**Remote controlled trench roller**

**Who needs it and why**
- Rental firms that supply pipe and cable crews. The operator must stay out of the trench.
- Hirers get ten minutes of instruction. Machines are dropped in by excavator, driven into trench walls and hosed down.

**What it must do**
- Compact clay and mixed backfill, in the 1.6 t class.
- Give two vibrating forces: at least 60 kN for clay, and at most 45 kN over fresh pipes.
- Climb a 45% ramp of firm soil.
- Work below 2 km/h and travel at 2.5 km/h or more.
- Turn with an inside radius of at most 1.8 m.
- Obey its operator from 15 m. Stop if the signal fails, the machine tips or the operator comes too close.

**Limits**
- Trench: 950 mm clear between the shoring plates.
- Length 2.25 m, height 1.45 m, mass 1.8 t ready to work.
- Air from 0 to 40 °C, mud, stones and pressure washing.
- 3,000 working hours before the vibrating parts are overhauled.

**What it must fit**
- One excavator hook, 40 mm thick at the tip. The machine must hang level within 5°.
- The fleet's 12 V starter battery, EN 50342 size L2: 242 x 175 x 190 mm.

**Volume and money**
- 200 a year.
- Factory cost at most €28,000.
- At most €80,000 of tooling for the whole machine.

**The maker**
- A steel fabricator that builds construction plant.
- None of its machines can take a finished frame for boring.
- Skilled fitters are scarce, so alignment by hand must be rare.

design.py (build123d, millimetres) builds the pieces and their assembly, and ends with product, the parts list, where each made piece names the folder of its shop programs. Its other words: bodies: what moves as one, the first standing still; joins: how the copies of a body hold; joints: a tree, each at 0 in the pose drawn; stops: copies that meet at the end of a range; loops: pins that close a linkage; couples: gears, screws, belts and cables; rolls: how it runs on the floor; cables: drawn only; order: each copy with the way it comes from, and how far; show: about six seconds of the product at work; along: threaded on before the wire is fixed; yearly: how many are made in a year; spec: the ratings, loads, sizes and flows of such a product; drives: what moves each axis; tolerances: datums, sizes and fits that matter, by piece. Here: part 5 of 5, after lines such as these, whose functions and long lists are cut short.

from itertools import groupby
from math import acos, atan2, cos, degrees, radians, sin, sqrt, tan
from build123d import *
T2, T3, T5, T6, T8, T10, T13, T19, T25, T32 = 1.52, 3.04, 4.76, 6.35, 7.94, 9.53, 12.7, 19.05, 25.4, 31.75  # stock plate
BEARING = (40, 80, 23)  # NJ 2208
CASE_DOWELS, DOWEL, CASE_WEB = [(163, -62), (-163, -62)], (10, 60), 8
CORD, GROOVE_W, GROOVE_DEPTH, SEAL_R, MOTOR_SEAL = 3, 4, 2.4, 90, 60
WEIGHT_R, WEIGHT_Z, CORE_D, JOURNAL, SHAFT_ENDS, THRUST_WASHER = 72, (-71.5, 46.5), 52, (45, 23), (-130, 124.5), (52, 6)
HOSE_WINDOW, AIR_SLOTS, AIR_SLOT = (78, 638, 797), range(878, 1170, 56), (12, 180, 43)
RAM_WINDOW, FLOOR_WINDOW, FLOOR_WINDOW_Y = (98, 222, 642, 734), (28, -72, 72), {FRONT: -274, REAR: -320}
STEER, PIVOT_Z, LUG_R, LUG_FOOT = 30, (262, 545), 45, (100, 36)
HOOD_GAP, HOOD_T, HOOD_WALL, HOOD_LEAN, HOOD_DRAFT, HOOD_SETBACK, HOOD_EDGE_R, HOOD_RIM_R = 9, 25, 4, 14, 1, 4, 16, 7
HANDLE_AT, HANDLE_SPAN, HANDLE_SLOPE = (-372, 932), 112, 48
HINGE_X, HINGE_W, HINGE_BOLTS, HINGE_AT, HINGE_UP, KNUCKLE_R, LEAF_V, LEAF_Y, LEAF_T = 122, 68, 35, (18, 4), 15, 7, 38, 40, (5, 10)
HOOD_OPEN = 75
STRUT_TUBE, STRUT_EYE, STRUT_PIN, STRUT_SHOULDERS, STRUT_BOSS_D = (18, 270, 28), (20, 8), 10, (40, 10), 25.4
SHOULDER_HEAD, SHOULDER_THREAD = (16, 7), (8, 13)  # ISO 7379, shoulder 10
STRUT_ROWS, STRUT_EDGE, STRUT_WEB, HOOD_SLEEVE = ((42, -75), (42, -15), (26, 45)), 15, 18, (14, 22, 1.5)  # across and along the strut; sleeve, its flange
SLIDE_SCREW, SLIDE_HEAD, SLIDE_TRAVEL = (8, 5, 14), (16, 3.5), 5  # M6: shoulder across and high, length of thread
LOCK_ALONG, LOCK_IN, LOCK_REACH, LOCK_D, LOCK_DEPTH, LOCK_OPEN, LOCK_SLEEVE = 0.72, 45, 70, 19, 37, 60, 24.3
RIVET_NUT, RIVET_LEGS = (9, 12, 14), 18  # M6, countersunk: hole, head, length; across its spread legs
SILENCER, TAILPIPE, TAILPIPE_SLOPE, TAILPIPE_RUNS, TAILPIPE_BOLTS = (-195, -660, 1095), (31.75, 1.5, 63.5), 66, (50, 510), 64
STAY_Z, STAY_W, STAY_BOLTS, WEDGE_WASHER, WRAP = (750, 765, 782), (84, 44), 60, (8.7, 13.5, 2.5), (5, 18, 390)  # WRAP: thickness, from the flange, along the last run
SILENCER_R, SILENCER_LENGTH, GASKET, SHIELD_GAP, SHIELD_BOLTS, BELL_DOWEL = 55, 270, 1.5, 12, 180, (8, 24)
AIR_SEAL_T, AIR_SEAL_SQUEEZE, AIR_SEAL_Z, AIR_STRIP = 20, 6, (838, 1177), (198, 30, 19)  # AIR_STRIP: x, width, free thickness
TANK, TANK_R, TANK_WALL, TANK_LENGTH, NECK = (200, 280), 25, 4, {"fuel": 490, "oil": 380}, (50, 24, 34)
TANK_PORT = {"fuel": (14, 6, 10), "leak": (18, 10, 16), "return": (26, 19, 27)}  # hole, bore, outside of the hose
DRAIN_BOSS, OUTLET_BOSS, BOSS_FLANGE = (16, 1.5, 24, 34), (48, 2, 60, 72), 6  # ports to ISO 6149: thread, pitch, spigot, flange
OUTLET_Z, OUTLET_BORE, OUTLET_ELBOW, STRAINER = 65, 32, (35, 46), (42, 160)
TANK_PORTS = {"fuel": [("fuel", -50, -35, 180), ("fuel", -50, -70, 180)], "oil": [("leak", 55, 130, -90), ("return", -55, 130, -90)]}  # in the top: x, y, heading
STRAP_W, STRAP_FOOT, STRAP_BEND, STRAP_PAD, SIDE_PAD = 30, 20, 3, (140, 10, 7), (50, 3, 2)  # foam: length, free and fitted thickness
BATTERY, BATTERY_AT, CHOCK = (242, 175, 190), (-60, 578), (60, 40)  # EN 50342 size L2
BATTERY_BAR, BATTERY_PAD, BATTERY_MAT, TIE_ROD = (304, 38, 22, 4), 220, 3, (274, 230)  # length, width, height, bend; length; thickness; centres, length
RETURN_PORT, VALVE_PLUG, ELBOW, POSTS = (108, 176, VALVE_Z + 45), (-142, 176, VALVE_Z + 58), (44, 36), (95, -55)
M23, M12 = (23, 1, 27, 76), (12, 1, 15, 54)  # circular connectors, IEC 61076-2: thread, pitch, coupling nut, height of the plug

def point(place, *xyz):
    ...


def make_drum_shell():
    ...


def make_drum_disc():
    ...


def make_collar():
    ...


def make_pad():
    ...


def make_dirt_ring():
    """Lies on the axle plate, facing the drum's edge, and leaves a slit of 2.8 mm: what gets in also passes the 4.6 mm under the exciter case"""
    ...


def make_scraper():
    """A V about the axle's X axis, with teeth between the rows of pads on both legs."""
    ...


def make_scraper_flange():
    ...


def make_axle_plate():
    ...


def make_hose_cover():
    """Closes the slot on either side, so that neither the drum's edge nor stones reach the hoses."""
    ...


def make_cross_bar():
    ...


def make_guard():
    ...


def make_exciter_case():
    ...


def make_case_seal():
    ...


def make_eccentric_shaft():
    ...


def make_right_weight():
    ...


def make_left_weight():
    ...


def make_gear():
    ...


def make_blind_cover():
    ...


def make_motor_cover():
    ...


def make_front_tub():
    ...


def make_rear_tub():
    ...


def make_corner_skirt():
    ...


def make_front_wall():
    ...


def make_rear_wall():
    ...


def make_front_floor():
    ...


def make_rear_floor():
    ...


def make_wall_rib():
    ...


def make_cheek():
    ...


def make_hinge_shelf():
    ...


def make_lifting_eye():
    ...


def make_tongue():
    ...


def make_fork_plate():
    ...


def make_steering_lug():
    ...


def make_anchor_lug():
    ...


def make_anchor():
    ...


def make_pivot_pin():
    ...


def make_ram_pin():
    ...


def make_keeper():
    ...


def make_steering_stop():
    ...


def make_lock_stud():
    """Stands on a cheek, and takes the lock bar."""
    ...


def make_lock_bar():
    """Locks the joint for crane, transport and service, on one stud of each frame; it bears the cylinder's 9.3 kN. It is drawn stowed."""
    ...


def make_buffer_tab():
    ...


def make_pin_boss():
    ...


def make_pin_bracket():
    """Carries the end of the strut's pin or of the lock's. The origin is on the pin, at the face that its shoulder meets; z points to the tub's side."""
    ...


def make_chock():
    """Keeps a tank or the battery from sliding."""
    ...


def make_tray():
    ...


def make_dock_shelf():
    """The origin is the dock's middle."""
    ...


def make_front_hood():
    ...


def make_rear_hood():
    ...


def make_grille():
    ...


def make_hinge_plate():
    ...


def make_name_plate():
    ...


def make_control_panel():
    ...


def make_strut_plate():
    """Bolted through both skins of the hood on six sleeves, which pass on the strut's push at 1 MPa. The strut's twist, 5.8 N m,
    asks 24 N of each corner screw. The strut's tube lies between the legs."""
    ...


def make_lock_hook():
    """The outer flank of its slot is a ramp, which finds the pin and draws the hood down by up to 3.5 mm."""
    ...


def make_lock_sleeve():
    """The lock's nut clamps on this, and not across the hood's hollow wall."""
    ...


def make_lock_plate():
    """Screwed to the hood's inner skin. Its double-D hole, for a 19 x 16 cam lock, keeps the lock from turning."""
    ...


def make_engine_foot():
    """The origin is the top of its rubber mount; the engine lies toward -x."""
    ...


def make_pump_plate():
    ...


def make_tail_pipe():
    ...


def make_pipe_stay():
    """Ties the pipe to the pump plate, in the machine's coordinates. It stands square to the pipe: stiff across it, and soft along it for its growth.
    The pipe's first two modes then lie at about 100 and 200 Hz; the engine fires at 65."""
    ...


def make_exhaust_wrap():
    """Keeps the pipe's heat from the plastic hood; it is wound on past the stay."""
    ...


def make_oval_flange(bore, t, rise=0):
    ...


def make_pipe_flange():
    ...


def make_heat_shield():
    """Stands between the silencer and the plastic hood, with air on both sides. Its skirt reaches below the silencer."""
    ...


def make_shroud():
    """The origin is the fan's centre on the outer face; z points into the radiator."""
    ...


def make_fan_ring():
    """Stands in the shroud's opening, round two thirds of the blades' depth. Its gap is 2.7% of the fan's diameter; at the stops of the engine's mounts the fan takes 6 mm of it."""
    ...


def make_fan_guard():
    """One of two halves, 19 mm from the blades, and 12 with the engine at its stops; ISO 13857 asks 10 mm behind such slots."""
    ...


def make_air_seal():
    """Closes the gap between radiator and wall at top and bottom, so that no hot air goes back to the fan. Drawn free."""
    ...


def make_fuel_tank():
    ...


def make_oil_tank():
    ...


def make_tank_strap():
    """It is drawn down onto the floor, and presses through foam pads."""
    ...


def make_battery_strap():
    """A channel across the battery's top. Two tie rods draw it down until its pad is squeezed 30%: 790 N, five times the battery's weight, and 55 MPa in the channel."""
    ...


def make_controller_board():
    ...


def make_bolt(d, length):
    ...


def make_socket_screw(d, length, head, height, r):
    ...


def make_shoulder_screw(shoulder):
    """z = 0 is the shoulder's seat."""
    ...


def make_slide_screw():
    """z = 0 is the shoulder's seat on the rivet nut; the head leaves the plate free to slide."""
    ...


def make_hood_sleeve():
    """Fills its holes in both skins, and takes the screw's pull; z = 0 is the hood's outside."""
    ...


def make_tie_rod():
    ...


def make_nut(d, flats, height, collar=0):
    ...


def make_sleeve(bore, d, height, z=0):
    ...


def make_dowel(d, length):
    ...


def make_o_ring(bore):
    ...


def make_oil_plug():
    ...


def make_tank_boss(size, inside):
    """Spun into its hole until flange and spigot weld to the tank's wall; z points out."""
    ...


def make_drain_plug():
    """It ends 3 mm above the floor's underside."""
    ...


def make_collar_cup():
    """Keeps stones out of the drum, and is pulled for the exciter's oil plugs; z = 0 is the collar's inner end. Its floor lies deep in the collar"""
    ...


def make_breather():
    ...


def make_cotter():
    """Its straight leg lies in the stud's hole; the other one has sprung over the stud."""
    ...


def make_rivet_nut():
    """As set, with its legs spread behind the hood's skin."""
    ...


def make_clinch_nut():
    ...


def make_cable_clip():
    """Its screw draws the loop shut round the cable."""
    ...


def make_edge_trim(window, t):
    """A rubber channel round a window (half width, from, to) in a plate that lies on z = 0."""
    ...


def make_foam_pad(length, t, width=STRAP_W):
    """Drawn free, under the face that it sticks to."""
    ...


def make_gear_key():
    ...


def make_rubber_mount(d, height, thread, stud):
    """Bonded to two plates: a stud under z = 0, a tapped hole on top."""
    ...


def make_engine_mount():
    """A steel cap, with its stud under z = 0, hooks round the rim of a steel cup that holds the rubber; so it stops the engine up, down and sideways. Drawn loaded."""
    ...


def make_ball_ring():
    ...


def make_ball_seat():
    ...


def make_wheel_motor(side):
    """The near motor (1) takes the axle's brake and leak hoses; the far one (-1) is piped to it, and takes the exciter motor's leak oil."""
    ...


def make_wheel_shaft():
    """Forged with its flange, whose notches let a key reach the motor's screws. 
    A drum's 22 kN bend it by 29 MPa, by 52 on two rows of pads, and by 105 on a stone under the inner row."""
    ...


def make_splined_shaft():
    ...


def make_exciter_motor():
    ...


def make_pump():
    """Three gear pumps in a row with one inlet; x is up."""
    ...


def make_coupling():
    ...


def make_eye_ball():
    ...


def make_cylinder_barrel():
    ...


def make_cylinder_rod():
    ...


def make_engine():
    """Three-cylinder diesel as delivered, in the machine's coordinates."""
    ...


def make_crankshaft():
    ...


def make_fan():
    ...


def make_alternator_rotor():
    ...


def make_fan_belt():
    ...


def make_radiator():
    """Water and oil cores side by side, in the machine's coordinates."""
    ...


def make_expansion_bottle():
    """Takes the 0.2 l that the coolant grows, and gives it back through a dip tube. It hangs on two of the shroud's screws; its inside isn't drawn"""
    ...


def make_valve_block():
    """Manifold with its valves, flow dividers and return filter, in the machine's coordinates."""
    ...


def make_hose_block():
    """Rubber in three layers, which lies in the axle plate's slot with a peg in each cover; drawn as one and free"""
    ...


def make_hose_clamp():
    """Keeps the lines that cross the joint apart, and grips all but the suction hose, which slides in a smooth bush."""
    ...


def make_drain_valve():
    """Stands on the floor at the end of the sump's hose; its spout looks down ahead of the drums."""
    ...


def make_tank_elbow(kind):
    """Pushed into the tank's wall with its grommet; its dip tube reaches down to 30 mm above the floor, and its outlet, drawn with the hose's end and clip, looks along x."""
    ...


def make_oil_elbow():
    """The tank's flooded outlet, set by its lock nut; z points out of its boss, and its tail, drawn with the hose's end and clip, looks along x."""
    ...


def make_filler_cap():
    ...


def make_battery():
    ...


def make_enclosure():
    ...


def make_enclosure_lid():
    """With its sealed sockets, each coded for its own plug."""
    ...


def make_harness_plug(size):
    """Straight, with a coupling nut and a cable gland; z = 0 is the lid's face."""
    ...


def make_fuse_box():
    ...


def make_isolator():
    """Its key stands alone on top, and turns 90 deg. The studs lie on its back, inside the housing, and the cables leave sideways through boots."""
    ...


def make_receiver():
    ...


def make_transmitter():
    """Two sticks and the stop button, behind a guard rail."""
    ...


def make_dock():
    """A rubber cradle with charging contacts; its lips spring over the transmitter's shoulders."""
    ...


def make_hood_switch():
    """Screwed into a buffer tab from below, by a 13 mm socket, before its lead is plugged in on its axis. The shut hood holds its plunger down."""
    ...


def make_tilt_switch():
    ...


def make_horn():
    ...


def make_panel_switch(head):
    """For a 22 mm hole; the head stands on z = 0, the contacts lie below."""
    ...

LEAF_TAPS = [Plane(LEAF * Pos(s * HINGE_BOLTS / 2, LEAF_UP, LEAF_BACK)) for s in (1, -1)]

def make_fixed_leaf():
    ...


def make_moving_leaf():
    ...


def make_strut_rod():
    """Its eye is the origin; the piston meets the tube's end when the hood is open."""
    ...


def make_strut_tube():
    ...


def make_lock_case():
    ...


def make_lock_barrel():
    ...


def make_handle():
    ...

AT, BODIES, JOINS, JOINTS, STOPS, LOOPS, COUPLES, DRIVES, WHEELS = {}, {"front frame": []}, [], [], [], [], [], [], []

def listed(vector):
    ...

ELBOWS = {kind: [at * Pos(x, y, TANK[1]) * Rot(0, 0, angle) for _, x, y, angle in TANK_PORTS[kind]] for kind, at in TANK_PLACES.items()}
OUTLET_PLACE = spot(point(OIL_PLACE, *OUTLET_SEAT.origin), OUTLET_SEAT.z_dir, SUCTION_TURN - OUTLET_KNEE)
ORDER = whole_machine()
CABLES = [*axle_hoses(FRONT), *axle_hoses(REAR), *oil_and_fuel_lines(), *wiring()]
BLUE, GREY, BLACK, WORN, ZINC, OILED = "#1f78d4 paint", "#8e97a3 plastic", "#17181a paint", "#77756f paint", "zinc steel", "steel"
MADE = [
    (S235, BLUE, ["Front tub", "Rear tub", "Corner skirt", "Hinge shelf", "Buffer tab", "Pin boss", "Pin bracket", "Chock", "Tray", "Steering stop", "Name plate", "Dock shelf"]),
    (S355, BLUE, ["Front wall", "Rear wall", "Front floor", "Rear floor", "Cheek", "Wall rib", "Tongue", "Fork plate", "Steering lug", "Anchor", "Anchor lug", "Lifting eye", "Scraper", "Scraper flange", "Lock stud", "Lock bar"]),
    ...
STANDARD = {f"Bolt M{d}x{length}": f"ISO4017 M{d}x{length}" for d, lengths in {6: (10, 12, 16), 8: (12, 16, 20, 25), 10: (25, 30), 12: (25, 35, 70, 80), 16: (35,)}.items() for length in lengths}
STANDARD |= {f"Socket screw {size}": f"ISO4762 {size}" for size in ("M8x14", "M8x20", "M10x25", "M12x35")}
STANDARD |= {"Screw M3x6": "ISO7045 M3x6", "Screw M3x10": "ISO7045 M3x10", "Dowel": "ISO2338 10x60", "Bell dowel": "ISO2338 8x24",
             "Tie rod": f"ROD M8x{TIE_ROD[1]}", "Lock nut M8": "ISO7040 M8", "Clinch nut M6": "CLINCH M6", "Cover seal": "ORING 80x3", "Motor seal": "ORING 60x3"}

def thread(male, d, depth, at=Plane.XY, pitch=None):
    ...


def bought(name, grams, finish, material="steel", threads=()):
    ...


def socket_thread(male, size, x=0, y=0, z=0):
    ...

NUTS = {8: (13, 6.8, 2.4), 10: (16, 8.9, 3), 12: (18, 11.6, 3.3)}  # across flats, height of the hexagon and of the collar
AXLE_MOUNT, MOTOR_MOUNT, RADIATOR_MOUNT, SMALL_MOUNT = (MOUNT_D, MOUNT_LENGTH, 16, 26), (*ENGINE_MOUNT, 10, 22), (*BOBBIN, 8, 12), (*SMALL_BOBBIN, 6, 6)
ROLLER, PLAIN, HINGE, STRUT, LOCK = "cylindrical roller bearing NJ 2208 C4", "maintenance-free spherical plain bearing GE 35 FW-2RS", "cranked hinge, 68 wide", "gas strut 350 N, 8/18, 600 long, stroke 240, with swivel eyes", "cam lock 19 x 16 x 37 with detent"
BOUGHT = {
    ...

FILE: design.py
    "Sensor plug": bought("M12 plug, IP67, for cable of 4 to 8 mm, with the insert and coding of its socket, 4 A a contact", 20, "black plastic", "PA6", [socket_thread(False, M12)]),
    "Receiver": bought("radio receiver 12 V 0.2 A with CAN, distance sensing and two monitored stop contacts", 450, "yellow plastic", "PC"),
    "Transmitter": bought("radio transmitter with two sticks, stop button, rechargeable battery and neck strap", 1300, "black plastic", "PC"),
    "Dock": bought("charging cradle 12 V 1 A for the transmitter", 450, "black rubber", "rubber EPDM"),
    "Hood switch": bought("plunger switch M6, 12 V 1 A, shut when pressed, with a service position", 25, "black plastic", "PA6", [thread(True, 6, T6 + 2, Plane.XY.offset(2))]),
    "Tilt switch": bought("damped tilt switch 45 deg, 12 V 1 A, normally closed", 90, "black plastic", "PA6"),
    "Horn": bought("horn 12 V 3 A", 280, BLACK),
    "Stop button": bought("emergency stop button 22 mm, 12 V 16 A, normally closed", 70, "red plastic", "PC", [thread(True, 22, 16, pitch=1)]),
    "Status lamp": bought("indicator lamp 22 mm, 12 V LED", 25, "green plastic", "PC", [thread(True, 22, 16, pitch=1)]),
    "Key switch": bought("key switch 22 mm, 12 V 16 A", 80, "chrome", "zinc", [thread(True, 22, 16, pitch=1)]),
    "Panel nut": bought("panel nut M22 x 1", 5, "black plastic", "PA6", [thread(False, 22, 6, Plane.XY.offset(6), 1)]),
    "Fuel elbow": bought("tank elbow 6 mm with grommet, dip tube and strainer", 25, "black rubber", "rubber NBR"),
    "Oil elbow": bought("tank outlet elbow 32 mm, M48 x 2 with O-ring, lock nut and 125 micron strainer", 620, ZINC, threads=[thread(True, OUTLET_BOSS[0], 3 * BOSS_FLANGE, Plane.XY.offset(BOSS_FLANGE), OUTLET_BOSS[1])]),
    "Leak elbow": bought("tank elbow 10 mm with grommet and dip tube", 45, "black rubber", "rubber NBR"),
    "Return elbow": bought("tank elbow 19 mm with grommet, dip tube and diffuser", 95, "black rubber", "rubber NBR"),
    "Wall trim": bought("edge trim for 13 mm plate, 605 long", 100, "black rubber", "rubber EPDM"),
    "Floor trim": bought("edge trim for 13 mm plate, 375 long", 62, "black rubber", "rubber EPDM"),
    "Strap pad": bought("self-adhesive foam strip 30 x 10, 140 long", 8, "black rubber", "foam"),
    "Battery pad": bought(f"self-adhesive firm foam strip 30 x 10, {BATTERY_PAD} long, 120 kPa at 30%", 14, "black rubber", "foam"),
    "Battery mat": bought("self-adhesive rubber mat 230 x 165 x 3", 140, "black rubber", "rubber EPDM"),
    "Side pad": bought("self-adhesive foam strip 30 x 3, 50 long", 1, "black rubber", "foam"),
    "Exhaust gasket": bought("exhaust flange gasket, graphite on steel", 12, OILED),
    "Rivet nut M6": bought("countersunk load-spreading rivet nut M6 for plastics, ribbed", 4, ZINC, threads=[thread(False, 6, RIVET_NUT[2] - 6, Plane.XY.offset(-6))]) | {"set": True},
    "Filler cap": bought("vented filler cap with rubber plug", 60, "black rubber", "rubber NBR"),
    "Hinge fixed leaf": bought(HINGE, 200, "stainless steel"),
    "Hinge moving leaf": bought(HINGE, 230, "stainless steel", threads=[thread(False, 8, LEAF_T[1], tap) for tap in LEAF_TAPS]),
    "Button screw M6x16": {"bought": "ISO7380 M6x16", "finish": ZINC},
    "Button screw M6x25": {"bought": "ISO7380 M6x25"},
    "Button screw M6x35": {"bought": "ISO7380 M6x35"},
    "Hood sleeve": bought(f"flanged spacer sleeve 6.4 x {HOOD_SLEEVE[0]} x {HOOD_T}", 10, "aluminium", "aluminium"),
    "Slide screw": bought("flat-head shoulder screw M6, shoulder 8 x 5", 9, ZINC, threads=[thread(True, 6, SLIDE_SCREW[2])]),
    "Hinge bolt": {"bought": "ISO4017 M8x16", "finish": "yellow zinc steel"},
    "Hinge washer": {"bought": "ISO7089 M8", "finish": "yellow zinc steel"},
    "Strut rod": bought(STRUT, 140, "chrome"),
    "Strut tube": bought(STRUT, 200, BLACK),
    "Shoulder screw 10x10": bought("shoulder screw ISO 7379 10 x 10, M8", 20, ZINC, threads=[thread(True, *SHOULDER_THREAD)]),
    "Shoulder screw 10x40": bought("shoulder screw ISO 7379 10 x 40, M8", 39, ZINC, threads=[thread(True, *SHOULDER_THREAD)]),
    "Lock case": bought(LOCK, 45, "chrome", "zinc", [thread(True, LOCK_D, LOCK_DEPTH - 1, pitch=1)]),
    "Lock barrel": bought(LOCK, 40, "chrome", "zinc", [thread(False, 6, 12 + T3, Plane.XY.offset(12 - LOCK_DEPTH))]),
    "Lock nut M19": bought("panel nut M19 x 1", 8, ZINC, threads=[thread(False, LOCK_D, 4, Plane.XY.offset(4), 1)]),
    "Handle": bought(f"bow handle {HANDLE_SPAN}", 60, "black plastic", "PA6-GF30"),
}
PIECES = {name: {"folder": name.lower().replace(" ", "_"), "material": material, "finish": finish} for material, finish, names in MADE for name in names}
PIECES["Drum shell"]["inside"] = BLACK


def copies(name, shape):
    return [at * shape for at in AT[name]]


if __name__ == "__main__":
    assembly = Compound(children=[
        *copies("Front tub", make_front_tub()),  # Front tub
        *copies("Rear tub", make_rear_tub()),  # Rear tub
        *copies("Corner skirt", make_corner_skirt()),  # Corner skirt
        *copies("Hinge shelf", make_hinge_shelf()),  # Hinge shelf
        *copies("Buffer tab", make_buffer_tab()),  # Buffer tab
        *copies("Pin boss", make_pin_boss()),  # Pin boss
        *copies("Pin bracket", make_pin_bracket()),  # Pin bracket
        *copies("Chock", make_chock()),  # Chock
        *copies("Tray", make_tray()),  # Tray
        *copies("Steering stop", make_steering_stop()),  # Steering stop
        *copies("Name plate", make_name_plate()),  # Name plate
        *copies("Dock shelf", make_dock_shelf()),  # Dock shelf
        *copies("Front wall", make_front_wall()),  # Front wall
        *copies("Rear wall", make_rear_wall()),  # Rear wall
        *copies("Front floor", make_front_floor()),  # Front floor
        *copies("Rear floor", make_rear_floor()),  # Rear floor
        *copies("Cheek", make_cheek()),  # Cheek
        *copies("Wall rib", make_wall_rib()),  # Wall rib
        *copies("Tongue", make_tongue()),  # Tongue
        *copies("Fork plate", make_fork_plate()),  # Fork plate
        *copies("Steering lug", make_steering_lug()),  # Steering lug
        *copies("Anchor", make_anchor()),  # Anchor
        *copies("Anchor lug", make_anchor_lug()),  # Anchor lug
        *copies("Lifting eye", make_lifting_eye()),  # Lifting eye
        *copies("Scraper", make_scraper()),  # Scraper
        *copies("Scraper flange", make_scraper_flange()),  # Scraper flange
        *copies("Lock stud", make_lock_stud()),  # Lock stud
        *copies("Lock bar", make_lock_bar()),  # Lock bar
        *copies("Drum shell", make_drum_shell()),  # Drum shell
        *copies("Pad", make_pad()),  # Pad
        *copies("Drum disc", make_drum_disc()),  # Drum disc
        *copies("Collar", make_collar()),  # Collar
        *copies("Axle plate", make_axle_plate()),  # Axle plate
        *copies("Cross bar", make_cross_bar()),  # Cross bar
        *copies("Guard", make_guard()),  # Guard
        *copies("Grille", make_grille()),  # Grille
        *copies("Hinge plate", make_hinge_plate()),  # Hinge plate
        *copies("Control panel", make_control_panel()),  # Control panel
        *copies("Engine foot", make_engine_foot()),  # Engine foot
        *copies("Pump plate", make_pump_plate()),  # Pump plate
        *copies("Shroud", make_shroud()),  # Shroud
        *copies("Fan ring", make_fan_ring()),  # Fan ring
        *copies("Fan guard", make_fan_guard()),  # Fan guard
        *copies("Hose cover", make_hose_cover()),  # Hose cover
        *copies("Dirt ring", make_dirt_ring()),  # Dirt ring
        *copies("Tail pipe", make_tail_pipe()),  # Tail pipe
        *copies("Pipe flange", make_pipe_flange()),  # Pipe flange
        *copies("Heat shield", make_heat_shield()),  # Heat shield
        *copies("Pipe stay", make_pipe_stay()),  # Pipe stay
        *copies("Lock sleeve", make_lock_sleeve()),  # Lock sleeve
        *copies("Keeper", make_keeper()),  # Keeper
        *copies("Strut plate", make_strut_plate()),  # Strut plate
        *copies("Lock hook", make_lock_hook()),  # Lock hook
        *copies("Tank strap", make_tank_strap()),  # Tank strap
        *copies("Battery strap", make_battery_strap()),  # Battery strap
        *copies("Lock plate", make_lock_plate()),  # Lock plate
        *copies("Exciter case", make_exciter_case()),  # Exciter case
        *copies("Eccentric shaft", make_eccentric_shaft()),  # Eccentric shaft
        *copies("Right weight", make_right_weight()),  # Right weight
        *copies("Left weight", make_left_weight()),  # Left weight
        *copies("Blind cover", make_blind_cover()),  # Blind cover
        *copies("Motor cover", make_motor_cover()),  # Motor cover
        *copies("Gear", make_gear()),  # Gear
        *copies("Pivot pin", make_pivot_pin()),  # Pivot pin
        *copies("Ram pin", make_ram_pin()),  # Ram pin

        *copies("Front hood", make_front_hood()),  # Front hood
        *copies("Rear hood", make_rear_hood()),  # Rear hood
        *copies("Fuel tank", make_fuel_tank()),  # Fuel tank
        *copies("Oil tank", make_oil_tank()),  # Oil tank
        *copies("Controller board", make_controller_board()),  # Controller board
        *copies("Air seal", make_air_seal()),  # Air seal
        *copies("Bolt M6x10", make_bolt(6, 10)),  # Bolt M6x10
        *copies("Bolt M6x12", make_bolt(6, 12)),  # Bolt M6x12
        *copies("Bolt M6x16", make_bolt(6, 16)),  # Bolt M6x16
        *copies("Bolt M8x12", make_bolt(8, 12)),  # Bolt M8x12
        *copies("Bolt M8x16", make_bolt(8, 16)),  # Bolt M8x16
        *copies("Bolt M8x20", make_bolt(8, 20)),  # Bolt M8x20
        *copies("Bolt M8x25", make_bolt(8, 25)),  # Bolt M8x25
        *copies("Bolt M10x25", make_bolt(10, 25)),  # Bolt M10x25
        *copies("Bolt M10x30", make_bolt(10, 30)),  # Bolt M10x30
        *copies("Bolt M12x25", make_bolt(12, 25)),  # Bolt M12x25
        *copies("Bolt M12x35", make_bolt(12, 35)),  # Bolt M12x35
        *copies("Drum bolt", make_bolt(12, 35)),  # Drum bolt
        *copies("Bolt M12x70", make_bolt(12, 70)),  # Bolt M12x70
        *copies("Bolt M12x80", make_bolt(12, 80)),  # Bolt M12x80
        *copies("Bolt M16x35", make_bolt(16, 35)),  # Bolt M16x35
        *copies("Socket screw M8x14", make_socket_screw(8, 14, 13, 8, 0.8)),  # Socket screw M8x14
        *copies("Socket screw M8x20", make_socket_screw(8, 20, 13, 8, 0.8)),  # Socket screw M8x20
        *copies("Socket screw M10x25", make_socket_screw(10, 25, 16, 10, 0.8)),  # Socket screw M10x25
        *copies("Socket screw M12x35", make_socket_screw(12, 35, 18, 12, 0.8)),  # Socket screw M12x35
        *copies("Button screw M6x16", make_socket_screw(6, 16, 10.5, 3.3, 2.8)),  # Button screw M6x16
        *copies("Button screw M6x25", make_socket_screw(6, 25, 10.5, 3.3, 2.8)),  # Button screw M6x25
        *copies("Button screw M6x35", make_socket_screw(6, 35, 10.5, 3.3, 2.8)),  # Button screw M6x35
        *copies("Slide screw", make_slide_screw()),  # Slide screw
        *copies("Hood sleeve", make_hood_sleeve()),  # Hood sleeve
        *copies("Tie rod", make_tie_rod()),  # Tie rod
        *copies("Screw M3x6", make_socket_screw(3, 6, 5.6, 2.4, 1.2)),  # Screw M3x6
        *copies("Screw M3x10", make_socket_screw(3, 10, 5.6, 2.4, 1.2)),  # Screw M3x10
        *copies("Lock nut M8", make_nut(8, *NUTS[8])),  # Lock nut M8
        *copies("Lock nut M10", make_nut(10, *NUTS[10])),  # Lock nut M10
        *copies("Lock nut M12", make_nut(12, *NUTS[12])),  # Lock nut M12
        *copies("Dowel", make_dowel(*DOWEL)),  # Dowel
        *copies("Bell dowel", make_dowel(*BELL_DOWEL)),  # Bell dowel
        *copies("Clinch nut M6", make_clinch_nut()),  # Clinch nut M6
        *copies("Cover seal", make_o_ring(BEARING[1])),  # Cover seal
        *copies("Motor seal", make_o_ring(MOTOR_SEAL)),  # Motor seal
        *copies("Engine", make_engine()),  # Engine
        *copies("Crankshaft", make_crankshaft()),  # Crankshaft
        *copies("Fan", make_fan()),  # Fan
        *copies("Alternator rotor", make_alternator_rotor()),  # Alternator rotor
        *copies("Fan belt", make_fan_belt()),  # Fan belt
        *copies("Radiator", make_radiator()),  # Radiator
        *copies("Expansion bottle", make_expansion_bottle()),  # Expansion bottle
        *copies("Coupling", make_coupling()),  # Coupling
        *copies("Pump", make_pump()),  # Pump
        *copies("Pump shaft", make_splined_shaft()),  # Pump shaft
        *copies("Wheel motor", make_wheel_motor(1)),  # Wheel motor
        *copies("Far wheel motor", make_wheel_motor(-1)),  # Far wheel motor
        *copies("Wheel motor shaft", make_wheel_shaft()),  # Wheel motor shaft
        *copies("Collar cup", make_collar_cup()),  # Collar cup
        *copies("Exciter motor", make_exciter_motor()),  # Exciter motor
        *copies("Exciter motor shaft", make_splined_shaft()),  # Exciter motor shaft
        *copies("Cylinder barrel", make_cylinder_barrel()),  # Cylinder barrel
        *copies("Cylinder rod", make_cylinder_rod()),  # Cylinder rod
        *copies("Cylinder eye ball", make_eye_ball()),  # Cylinder eye ball
        *copies("Valve block", make_valve_block()),  # Valve block
        *copies("Bearing outer ring", make_sleeve(56.1, *BEARING[1:])),  # Bearing outer ring
        *copies("Bearing inner ring", make_sleeve(BEARING[0], 56, BEARING[2])),  # Bearing inner ring
        *copies("Pivot bearing seat", make_ball_seat()),  # Pivot bearing seat
        *copies("Pivot bearing ball", make_ball_ring()),  # Pivot bearing ball
        *copies("Case seal", make_case_seal()),  # Case seal
        *copies("Thrust washer", make_sleeve(BEARING[0] + 0.1, *THRUST_WASHER)),  # Thrust washer
        *copies("Gear key", make_gear_key()),  # Gear key
        *copies("Oil plug", make_oil_plug()),  # Oil plug
        *copies("Breather", make_breather()),  # Breather
        *copies("Wedge washer", make_sleeve(*WEDGE_WASHER)),  # Wedge washer
        *copies("Spring cotter", make_cotter()),  # Spring cotter
        *copies("Hose block", make_hose_block()),  # Hose block
        *copies("Hose clamp", make_hose_clamp()),  # Hose clamp
        *copies("Cable clip", make_cable_clip()),  # Cable clip
        *copies("Exhaust wrap", make_exhaust_wrap()),  # Exhaust wrap
        *copies("Air strip", make_foam_pad(AIR_SEAL_Z[1] - AIR_SEAL_Z[0] - AIR_SEAL_T, AIR_STRIP[2], AIR_STRIP[1])),  # Air strip
        *copies("Drain valve", make_drain_valve()),  # Drain valve
        *copies("Fuel drain boss", make_tank_boss(DRAIN_BOSS, TANK_WALL)),  # Fuel drain boss
        *copies("Oil drain boss", make_tank_boss(DRAIN_BOSS, TANK_WALL)),  # Oil drain boss
        *copies("Outlet boss", make_tank_boss(OUTLET_BOSS, 2 * BOSS_FLANGE)),  # Outlet boss
        *copies("Drain plug", make_drain_plug()),  # Drain plug
        *copies("Axle mount", make_rubber_mount(*AXLE_MOUNT)),  # Axle mount
        *copies("Engine mount", make_engine_mount()),  # Engine mount
        *copies("Radiator mount", make_rubber_mount(*RADIATOR_MOUNT)),  # Radiator mount
        *copies("Small mount", make_rubber_mount(*SMALL_MOUNT)),  # Small mount
        *copies("Battery", make_battery()),  # Battery
        *copies("Battery switch", make_isolator()),  # Battery switch
        *copies("Fuse box", make_fuse_box()),  # Fuse box
        *copies("Enclosure", make_enclosure()),  # Enclosure
        *copies("Enclosure lid", make_enclosure_lid()),  # Enclosure lid
        *copies("Harness plug", make_harness_plug(M23)),  # Harness plug
        *copies("Sensor plug", make_harness_plug(M12)),  # Sensor plug
        *copies("Receiver", make_receiver()),  # Receiver
        *copies("Transmitter", make_transmitter()),  # Transmitter
        *copies("Dock", make_dock()),  # Dock
        *copies("Hood switch", make_hood_switch()),  # Hood switch
        *copies("Tilt switch", make_tilt_switch()),  # Tilt switch
        *copies("Horn", make_horn()),  # Horn
        *copies("Stop button", make_panel_switch([(15, 0), (15, 10), (9, 10), (9, 16), (20, 16), (20, 28, 8)])),  # Stop button
        *copies("Status lamp", make_panel_switch([(14.5, 0), (14.5, 10, 5)])),  # Status lamp
        *copies("Key switch", make_panel_switch([(14.5, 0), (14.5, 8, 2), (9, 8), (9, 16, 2)])),  # Key switch
        *copies("Panel nut", make_nut(22, 27, 6)),  # Panel nut
        *copies("Fuel elbow", make_tank_elbow("fuel")),  # Fuel elbow
        *copies("Oil elbow", make_oil_elbow()),  # Oil elbow
        *copies("Leak elbow", make_tank_elbow("leak")),  # Leak elbow
        *copies("Return elbow", make_tank_elbow("return")),  # Return elbow
        *copies("Wall trim", make_edge_trim(HOSE_WINDOW, T13)),  # Wall trim
        *copies("Floor trim", make_edge_trim(FLOOR_WINDOW, T13)),  # Floor trim
        *copies("Strap pad", make_foam_pad(*STRAP_PAD[:2])),  # Strap pad
        *copies("Battery pad", make_foam_pad(BATTERY_PAD, STRAP_PAD[1])),  # Battery pad
        *copies("Battery mat", make_foam_pad(BATTERY[0] - 12, BATTERY_MAT, BATTERY[1] - 10)),  # Battery mat
        *copies("Side pad", make_foam_pad(*SIDE_PAD[:2])),  # Side pad
        *copies("Exhaust gasket", make_oval_flange(TAILPIPE[0] - 2 * TAILPIPE[1], GASKET)),  # Exhaust gasket
        *copies("Rivet nut M6", make_rivet_nut()),  # Rivet nut M6
        *copies("Filler cap", make_filler_cap()),  # Filler cap
        *copies("Hinge fixed leaf", make_fixed_leaf()),  # Hinge fixed leaf
        *copies("Hinge moving leaf", make_moving_leaf()),  # Hinge moving leaf
        *copies("Hinge bolt", make_bolt(8, 16)),  # Hinge bolt
        *copies("Hinge washer", make_sleeve(8.4, 16, 1.6)),  # Hinge washer
        *copies("Strut rod", make_strut_rod()),  # Strut rod
        *copies("Strut tube", make_strut_tube()),  # Strut tube
        *copies("Shoulder screw 10x10", make_shoulder_screw(STRUT_SHOULDERS[1])),  # Shoulder screw 10x10
        *copies("Shoulder screw 10x40", make_shoulder_screw(STRUT_SHOULDERS[0])),  # Shoulder screw 10x40
        *copies("Lock case", make_lock_case()),  # Lock case
        *copies("Lock barrel", make_lock_barrel()),  # Lock barrel
        *copies("Lock nut M19", make_nut(LOCK_D, 24, 4)),  # Lock nut M19
        *copies("Handle", make_handle()),  # Handle
    ])

product = {
    "name": "Trench roller",
    "yearly": 200,
    "pieces": PIECES | {name: {"bought": size} for name, size in STANDARD.items()} | BOUGHT,
    "bodies": BODIES,
    "joins": JOINS,
    "joints": JOINTS,
    "stops": STOPS,
    "loops": LOOPS,
    "couples": COUPLES,
    "drives": DRIVES,
    "rolls": {"along": [0, -1, 0], "wheels": WHEELS},
    # Oil: tank > strainer > 32 mm suction hose (45 l/min, 0.9 m/s) > three gear pumps at 2,600 rpm > valve block > filter > 19 mm hose (2.6 m/s) > diffuser > tank.
    #   The outlet lies under the oil, and the hose is 1.27 m long: with VG 46 it takes 0.09 bar at 10 C and 0.19 at 0 C, of the 0.3 that the pumps allow.
    #   Every motor's case is drained: a line from each axle > a gallery in the valve block, with no valve in it > tank. The shaft seals bear under 1 bar.
    #   7.2 cm3, 210 bar: a four-way gear flow divider gives each wheel motor its own quarter, 13.4 rpm, 1.4 km/h, so a light drum can't take the others' oil;
    #     0.6 mm orifices between left and right pass the 11% of a turn. 55% with a rolling resistance of 0.15 asks 9.8 kN: a grip of 0.7, 166 bar,
    #     680 N m a drum in the mean and 1,030 on the downhill ones, whose sections are relieved at 240 bar.
    #     Downhill a counterbalance valve in each line, opened by the other line's pressure, meters the oil out and holds up to 260 bar; 55% asks 110.
    #   8.5 cm3, 210 bar: both exciter motors through a flow divider, 2,520 rpm at about 150 bar; one way round gives 72 kN, the other 38 kN.
    #     With the vibration off, the fast valve adds this oil to the wheel motors', 3.1 km/h. This pump's oil goes back through the cooler (2.7 m/s).
    #   3 cm3, 100 bar: the brakes' release and, behind that valve, the steering cylinder, throttled to 15 deg/s and held by its shut valve.
    #     The lock bar holds the joint without oil.
    #   The power limiter lowers the 8.5 cm3 pump's relief as the other two pressures rise, and keeps the sum of cm3 x bar under 2,700:
    #     47.7 N m at 90%, and 52.2 with fan and alternator. On 55% that leaves the exciters 166 bar, or 142 while it steers.
    # Rail B+: battery 12 V 60 Ah > battery switch, one pole > starter (150 A, 35 mm2) and alternator 40 A, the other pole > fuse box.
    #   So the open switch parts the controller from the alternator too, and the engine stops. A load dump from a loose terminal meets the board's clamp.
    #   Earth: one cable from the battery's minus to the engine, one to the fuse box. The frames carry no current.
    # Rail +12V: fuse box, 15 A > controller J2 (plus and earth, 2.5 mm2 each) > stop relay and, by a 4 A fuse, the horn; 3 A > the transmitter's dock.
    # Rail +12VK: +12V > 1.1 A fuse > J7, panel cable > key switch > stop button > back to J7. It feeds receiver, lamp, the 5 V regulator and the stop chain.
    # Stop chain, without the processor: +12VK > the receiver's stop contacts (open on radio stop, lost signal or an operator too near) > tilt switch >
    #   hood switch > coil of the stop relay. The processor reads the chain's end, and earths that coil by a MOSFET of its own.
    # Rail +12VS: +12V > stop relay, 16 A. It feeds every coil, the starter relay and the fuel solenoid, and the processor reads it back.
    #   So each stop centres the valves, lets the brakes close and stops the engine by two ways, the relay and the MOSFETs.
    #   If the relay's contact welds, the MOSFETs stop the machine, and the processor, which then finds +12VS live, starts it no more.
    #   A shorted MOSFET would work its valve, so twelve diodes join the outputs into one check line. The processor reads it before it closes the relay,
    #   and in a common pause of the outputs 200 times a second; if it is low, the relay drops within 20 ms.
    # The controller's lid has M23 sockets for supply, valves and engine, and M12 ones for the rest; each has another insert.
    # J6, valve cable: eight MOSFETs for the coils of travel forward and back, fast, steering left and right, vibration high and low, brake release;
    #   2.5 A each, four at a time at most, pulsed to half once pulled in. The brakes are lifted by oil and applied by springs.
    # J1, engine cable: MOSFETs for the engine's starter relay, glow relay, fuel and speed solenoids; inputs for oil pressure, coolant temperature and air filter; hood switch.
    # J3, receiver cable: supply, earth, CAN, with a TVS array at the plug, and stop contacts. J4, tilt switch. J5, horn: MOSFET, 3 A. J7 also lights the status lamp.
    "cables": CABLES,
    "order": ORDER,
    "show": [
        {"move": {"roll": 500, "crank": 1440, "front exciter": 1440, "rear exciter": 1440}, "seconds": 1.5, "steady": True},
        {"move": {"roll": 700, "steer": STEER, "crank": 2520, "front exciter": 2520, "rear exciter": 2520}, "seconds": 1},
        {"move": {"roll": 300, "steer": -STEER, "crank": 3960, "front exciter": 3960, "rear exciter": 3960}, "seconds": 1.5},
        {"move": {"roll": 0, "steer": 0, "crank": 5040, "front exciter": 5040, "rear exciter": 5040}, "seconds": 1},
        {"move": {"front lock": -LOCK_OPEN, "rear lock": -LOCK_OPEN}, "seconds": 0.3},
        {"move": {"front hood": HOOD_OPEN, "rear hood": HOOD_OPEN}, "seconds": 1.2},
    ],
    # Each case half has its round hole on another dowel, so the dowels' distance keeps the two halves' bearings in line.
    "tolerances": {"Axle plate": {"features": [{"at": [*p, 0], "position": 0.1} for p in CASE_DOWELS]}},
    "spec": {
        "size": [2020, 820, 1300],
        "grams": 1628000,  # operating mass, with some 70 kg of fuel, oil, coolant and hoses that aren't solids here
        "volts": 12,
        "flows": [{"of": "hydraulic oil", "bar": 0.3, "in": listed(point(OUTLET_PLACE, 0, 0, 3 - STRAINER[1])), "out": listed(point(OUTLET_PLACE, OUTLET_ELBOW[1] - 3, 0, OUTLET_ELBOW[0])), "bore": OUTLET_BORE - 1},
                  *({"of": "hydraulic oil", "bar": 0.3, "in": listed(point(at, ELBOW[1] - 3, 0, ELBOW[0])), "out": listed(point(at, 0, 0, 33 - TANK[1])), "bore": TANK_PORT[port][1] - 1}
                    for (port, *_), at in zip(TANK_PORTS["oil"], ELBOWS["oil"]))],
    },
}
